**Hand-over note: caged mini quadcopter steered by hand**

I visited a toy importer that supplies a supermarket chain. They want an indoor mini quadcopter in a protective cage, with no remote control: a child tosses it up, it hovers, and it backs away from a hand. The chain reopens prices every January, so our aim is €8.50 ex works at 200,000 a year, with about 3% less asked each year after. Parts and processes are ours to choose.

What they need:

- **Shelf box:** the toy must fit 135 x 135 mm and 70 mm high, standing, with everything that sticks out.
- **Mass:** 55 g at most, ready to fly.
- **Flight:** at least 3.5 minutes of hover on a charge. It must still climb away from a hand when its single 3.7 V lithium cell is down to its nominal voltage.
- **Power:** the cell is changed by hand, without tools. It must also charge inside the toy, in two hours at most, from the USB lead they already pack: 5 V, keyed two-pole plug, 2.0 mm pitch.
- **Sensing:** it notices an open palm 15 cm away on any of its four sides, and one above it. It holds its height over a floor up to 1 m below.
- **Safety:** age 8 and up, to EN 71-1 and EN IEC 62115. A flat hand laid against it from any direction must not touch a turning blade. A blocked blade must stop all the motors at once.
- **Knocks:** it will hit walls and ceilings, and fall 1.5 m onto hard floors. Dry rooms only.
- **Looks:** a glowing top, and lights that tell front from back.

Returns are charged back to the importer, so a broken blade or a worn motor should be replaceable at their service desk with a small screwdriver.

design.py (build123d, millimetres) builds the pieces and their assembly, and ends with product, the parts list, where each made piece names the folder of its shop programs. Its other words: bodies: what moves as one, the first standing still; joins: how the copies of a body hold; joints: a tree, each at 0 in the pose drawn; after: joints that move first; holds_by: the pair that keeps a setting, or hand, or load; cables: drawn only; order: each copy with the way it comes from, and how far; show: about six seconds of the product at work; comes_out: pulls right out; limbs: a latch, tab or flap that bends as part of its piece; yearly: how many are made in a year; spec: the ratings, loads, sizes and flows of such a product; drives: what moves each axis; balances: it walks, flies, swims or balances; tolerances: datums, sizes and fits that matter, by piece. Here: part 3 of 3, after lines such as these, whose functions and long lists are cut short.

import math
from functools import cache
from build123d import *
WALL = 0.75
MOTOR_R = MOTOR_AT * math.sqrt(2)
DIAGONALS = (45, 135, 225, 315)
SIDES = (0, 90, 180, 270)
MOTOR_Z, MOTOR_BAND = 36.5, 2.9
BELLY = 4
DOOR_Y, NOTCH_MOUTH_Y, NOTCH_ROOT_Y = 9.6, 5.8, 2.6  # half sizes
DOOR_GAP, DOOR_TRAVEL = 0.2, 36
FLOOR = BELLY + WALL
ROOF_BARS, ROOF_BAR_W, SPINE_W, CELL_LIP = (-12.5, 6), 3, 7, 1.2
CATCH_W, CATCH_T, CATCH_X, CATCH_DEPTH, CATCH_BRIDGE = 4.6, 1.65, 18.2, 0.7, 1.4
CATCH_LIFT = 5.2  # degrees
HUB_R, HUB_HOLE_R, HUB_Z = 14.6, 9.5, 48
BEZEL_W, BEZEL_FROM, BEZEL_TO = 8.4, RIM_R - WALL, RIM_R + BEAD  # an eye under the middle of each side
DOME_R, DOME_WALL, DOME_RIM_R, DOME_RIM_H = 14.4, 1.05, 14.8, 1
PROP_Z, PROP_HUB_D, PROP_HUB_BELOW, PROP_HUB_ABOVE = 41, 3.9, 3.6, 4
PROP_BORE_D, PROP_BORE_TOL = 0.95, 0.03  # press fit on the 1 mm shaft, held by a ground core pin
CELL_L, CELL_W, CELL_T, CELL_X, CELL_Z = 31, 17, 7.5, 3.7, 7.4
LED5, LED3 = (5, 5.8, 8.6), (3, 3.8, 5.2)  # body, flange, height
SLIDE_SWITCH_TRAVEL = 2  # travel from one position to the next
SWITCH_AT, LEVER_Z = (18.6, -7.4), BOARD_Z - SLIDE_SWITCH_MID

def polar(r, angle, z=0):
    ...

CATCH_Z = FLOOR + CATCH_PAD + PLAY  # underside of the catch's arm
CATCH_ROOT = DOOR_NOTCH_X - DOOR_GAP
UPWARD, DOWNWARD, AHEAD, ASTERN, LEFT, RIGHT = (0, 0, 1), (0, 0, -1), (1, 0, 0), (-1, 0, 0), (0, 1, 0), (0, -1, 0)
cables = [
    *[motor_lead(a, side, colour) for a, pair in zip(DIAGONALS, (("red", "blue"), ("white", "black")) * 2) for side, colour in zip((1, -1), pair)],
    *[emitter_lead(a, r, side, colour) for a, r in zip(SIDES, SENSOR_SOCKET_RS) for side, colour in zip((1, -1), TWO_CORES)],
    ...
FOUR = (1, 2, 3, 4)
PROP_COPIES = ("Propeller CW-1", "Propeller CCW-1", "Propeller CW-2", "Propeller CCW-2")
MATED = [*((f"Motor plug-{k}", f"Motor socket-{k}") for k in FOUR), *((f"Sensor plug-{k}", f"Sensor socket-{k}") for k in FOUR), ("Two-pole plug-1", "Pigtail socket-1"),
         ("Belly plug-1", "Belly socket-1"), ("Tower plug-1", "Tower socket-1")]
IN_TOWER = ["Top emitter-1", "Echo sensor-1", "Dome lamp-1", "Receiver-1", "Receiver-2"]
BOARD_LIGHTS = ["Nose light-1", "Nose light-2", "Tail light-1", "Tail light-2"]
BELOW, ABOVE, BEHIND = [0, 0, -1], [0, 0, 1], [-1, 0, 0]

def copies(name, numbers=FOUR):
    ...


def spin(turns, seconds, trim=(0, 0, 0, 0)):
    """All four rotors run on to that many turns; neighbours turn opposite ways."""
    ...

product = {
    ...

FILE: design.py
    "joins": [
        *[[f"Motor can-{k}", "Upper shell-1", "press"] for k in FOUR],
        *[[prop, f"Motor shaft-{k}", "press"] for k, prop in zip(FOUR, PROP_COPIES)],
        *[[socket, "Flight board-1", "solder"] for _, socket in MATED], ["Switch body-1", "Flight board-1", "solder"],
        *[[light, "Flight board-1", "solder"] for light in BOARD_LIGHTS],
        *[[plug_copy, socket, "press"] for plug_copy, socket in (*MATED, ("Cell plug-1", "Cell socket-1"))],
        ["Cell socket-1", "Lower shell-1", "rests"],
        *[[part, "Tower-1", "press"] for part in IN_TOWER],
        *[[part, "Lower guard-1", "press"] for part in copies("Rim emitter")],
        *[[part, "Lower shell-1", "press"] for part in ("Emitter-1", "Receiver-3")],
        ["Charging socket-1", "Lower shell-1", "snap"], ["Upper cage-1", "Lower guard-1", "snap"], ["Switch knob-1", "Switch lever-1", "press"],
        # film and foam are self-adhesive
        ["Insulator-1", "Cell-1", "glue"], ["Cell pad-1", "Cell-1", "glue"],
    ],
    "joints": [
        *[{"name": f"rotor {k}", "type": "hinge", "on": "frame", "moves": f"rotor {k}", "at": polar(MOTOR_R, a, MOTOR_Z), "axis": ABOVE} for k, a in zip(FOUR, DIAGONALS)],
        {"name": "switch", "type": "slide", "on": "frame", "moves": "lever", "at": [*SWITCH_AT, LEVER_Z], "axis": [0, -1, 0], "range": [0, SLIDE_SWITCH_TRAVEL],
         "holds_by": ["Switch lever-1", "Switch body-1"]},
        # no hand lifts the catch first: a thumb's push on the door makes the ridge's sloping back lift it
        {"name": "door", "type": "slide", "on": "frame", "moves": "door", "at": [0, 0, BELLY], "axis": BEHIND, "range": [0, DOOR_TRAVEL], "comes_out": True, "after": {"catch": CATCH_LIFT},
         "holds_by": ["Battery door-1", "Lower shell-1"]},
    ],
    "limbs": [{"name": "catch", "of": "Battery door-1", "box": [[CATCH_ROOT + 0.1, -NOTCH_ROOT_Y, FLOOR + 0.05], [CATCH_X + 3, NOTCH_ROOT_Y, CELL_Z]], "at": [CATCH_ROOT, 0, CATCH_Z + WALL / 2],
               "axis": [0, -1, 0], "range": [0, CATCH_LIFT]}],
    # 0.64 mN m for each ampere: hover asks 0.64 at 23,000 rpm, full throttle 1.0 at 29,000; the controller holds each start to 2.2 A
    "drives": [{"joint": f"rotor {k}", "by": [f"Motor can-{k}", f"Motor shaft-{k}"], "rated": 0.0007, "peak": 0.0014, "speed": 29000 * 6, "brake": False} for k in FOUR],
    "cables": cables,
    "tolerances": {f"Propeller {hand}": {"features": [{"at": [0, 0, -PROP_HUB_BELOW / 2], "d": PROP_BORE_D, "size": [-PROP_BORE_TOL, PROP_BORE_TOL]}]} for hand in ("CW", "CCW")},
    "order": [
        {"put": ["Upper shell-1"]},
        {"group": "tower", "steps": [{"put": ["Tower-1"]}, {"put": IN_TOWER, "from": BELOW, "travel": 35}]},
        {"put": ["@tower"], "from": ABOVE, "travel": 20},
        {"group": "board", "steps": [
            {"put": ["Flight board-1"]},
            {"put": [socket for _, socket in MATED if socket != "Tower socket-1"], "from": BELOW, "travel": 10},
            {"put": BOARD_LIGHTS, "from": BELOW, "travel": 10},
            {"put": ["Switch body-1", "Switch lever-1"], "from": BELOW, "travel": 10},
            {"put": ["Switch knob-1"], "from": list(AHEAD), "travel": 10},
            {"put": ["Tower socket-1"], "from": ABOVE, "travel": 10},
            {"put": ["Tower plug-1"], "from": ABOVE, "travel": 10}]},
        {"put": ["@board"], "from": BELOW, "travel": 20},
        {"put": copies("Short screw", (1, 2)), "from": BELOW, "travel": 15},
        {"group": "guard", "steps": [{"put": ["Lower guard-1"]}, *[{"put": [f"Rim emitter-{k}"], "path": [polar(-LED3[2], a), [0, 0, 15]]} for k, a in zip(FOUR, SIDES)]]},
        {"put": ["@guard"], "from": BELOW, "travel": 30},
        {"put": copies("Long screw", (5, 6, 7, 8)), "from": BELOW, "travel": 15},
        {"put": copies("Sensor plug"), "from": BELOW, "travel": 15},
        # the motors go in through the guard's collars, so that their leads lie outside them
        *[{"put": [f"Motor can-{k}", f"Motor shaft-{k}"], "from": BELOW, "travel": 25} for k in FOUR],
        {"put": copies("Motor plug"), "from": BELOW, "travel": 15},
        {"group": "belly", "steps": [{"put": ["Lower shell-1"]}, {"put": ["Emitter-1", "Receiver-3", "Charging socket-1"], "from": ABOVE, "travel": 30}]},
        {"put": ["Belly plug-1", "Two-pole plug-1"], "from": BELOW, "travel": 15},
        {"put": ["@belly"], "from": BELOW, "travel": 30},
        {"put": copies("Long screw"), "from": BELOW, "travel": 30},
        {"put": list(PROP_COPIES), "from": ABOVE, "travel": 15},
        {"group": "cage", "steps": [{"put": ["Upper cage-1"]}, {"put": ["Dome-1"], "from": ABOVE, "travel": 15}, {"put": copies("Short screw", (3, 4)), "from": BELOW, "travel": 15}]},
        {"put": ["@cage"], "from": ABOVE, "travel": 30},
        {"put": copies("Long screw", (9, 10, 11, 12)), "from": BELOW, "travel": 20},
        {"group": "cell", "steps": [{"put": ["Cell-1"]}, {"put": ["Insulator-1"], "from": ABOVE, "travel": 5}, {"put": ["Cell pad-1"], "from": [1, 0, 0], "travel": 5}]},
        {"group": "cell plug", "steps": [{"put": ["Cell socket-1"]}, {"put": ["Cell plug-1"], "from": BEHIND, "travel": 10}]},
        {"put": ["@cell plug"], "from": BEHIND, "travel": 35},
        {"put": ["@cell"], "path": [[0, 0, -CELL_LIP - 0.3], [-45, 0, 0]]},
        {"put": ["Battery door-1"], "path": [[-DOOR_TRAVEL, 0, 0], [0, 0, -25]]},
    ],
    "show": [
        {"move": {"switch": SLIDE_SWITCH_TRAVEL}, "seconds": 0.4}, {"move": {"switch": 0}, "seconds": 0.4}, {"light": True, "seconds": 0.4},
        spin(1, 1), spin(5, 1.5), spin(10, 1.5, (2, 0, 0, 2)), spin(17, 1.5),
    ],
    # With 0.15 ohm in cell, leads and plug, the blades lift 89 g on a full cell and 75 g at 3.7 V, in free air.
    "spec": {"grams": 42, "volts": 3.7, "size": [2 * BEZEL_TO, 2 * BEZEL_TO, HUB_Z + DOME_R]},
}
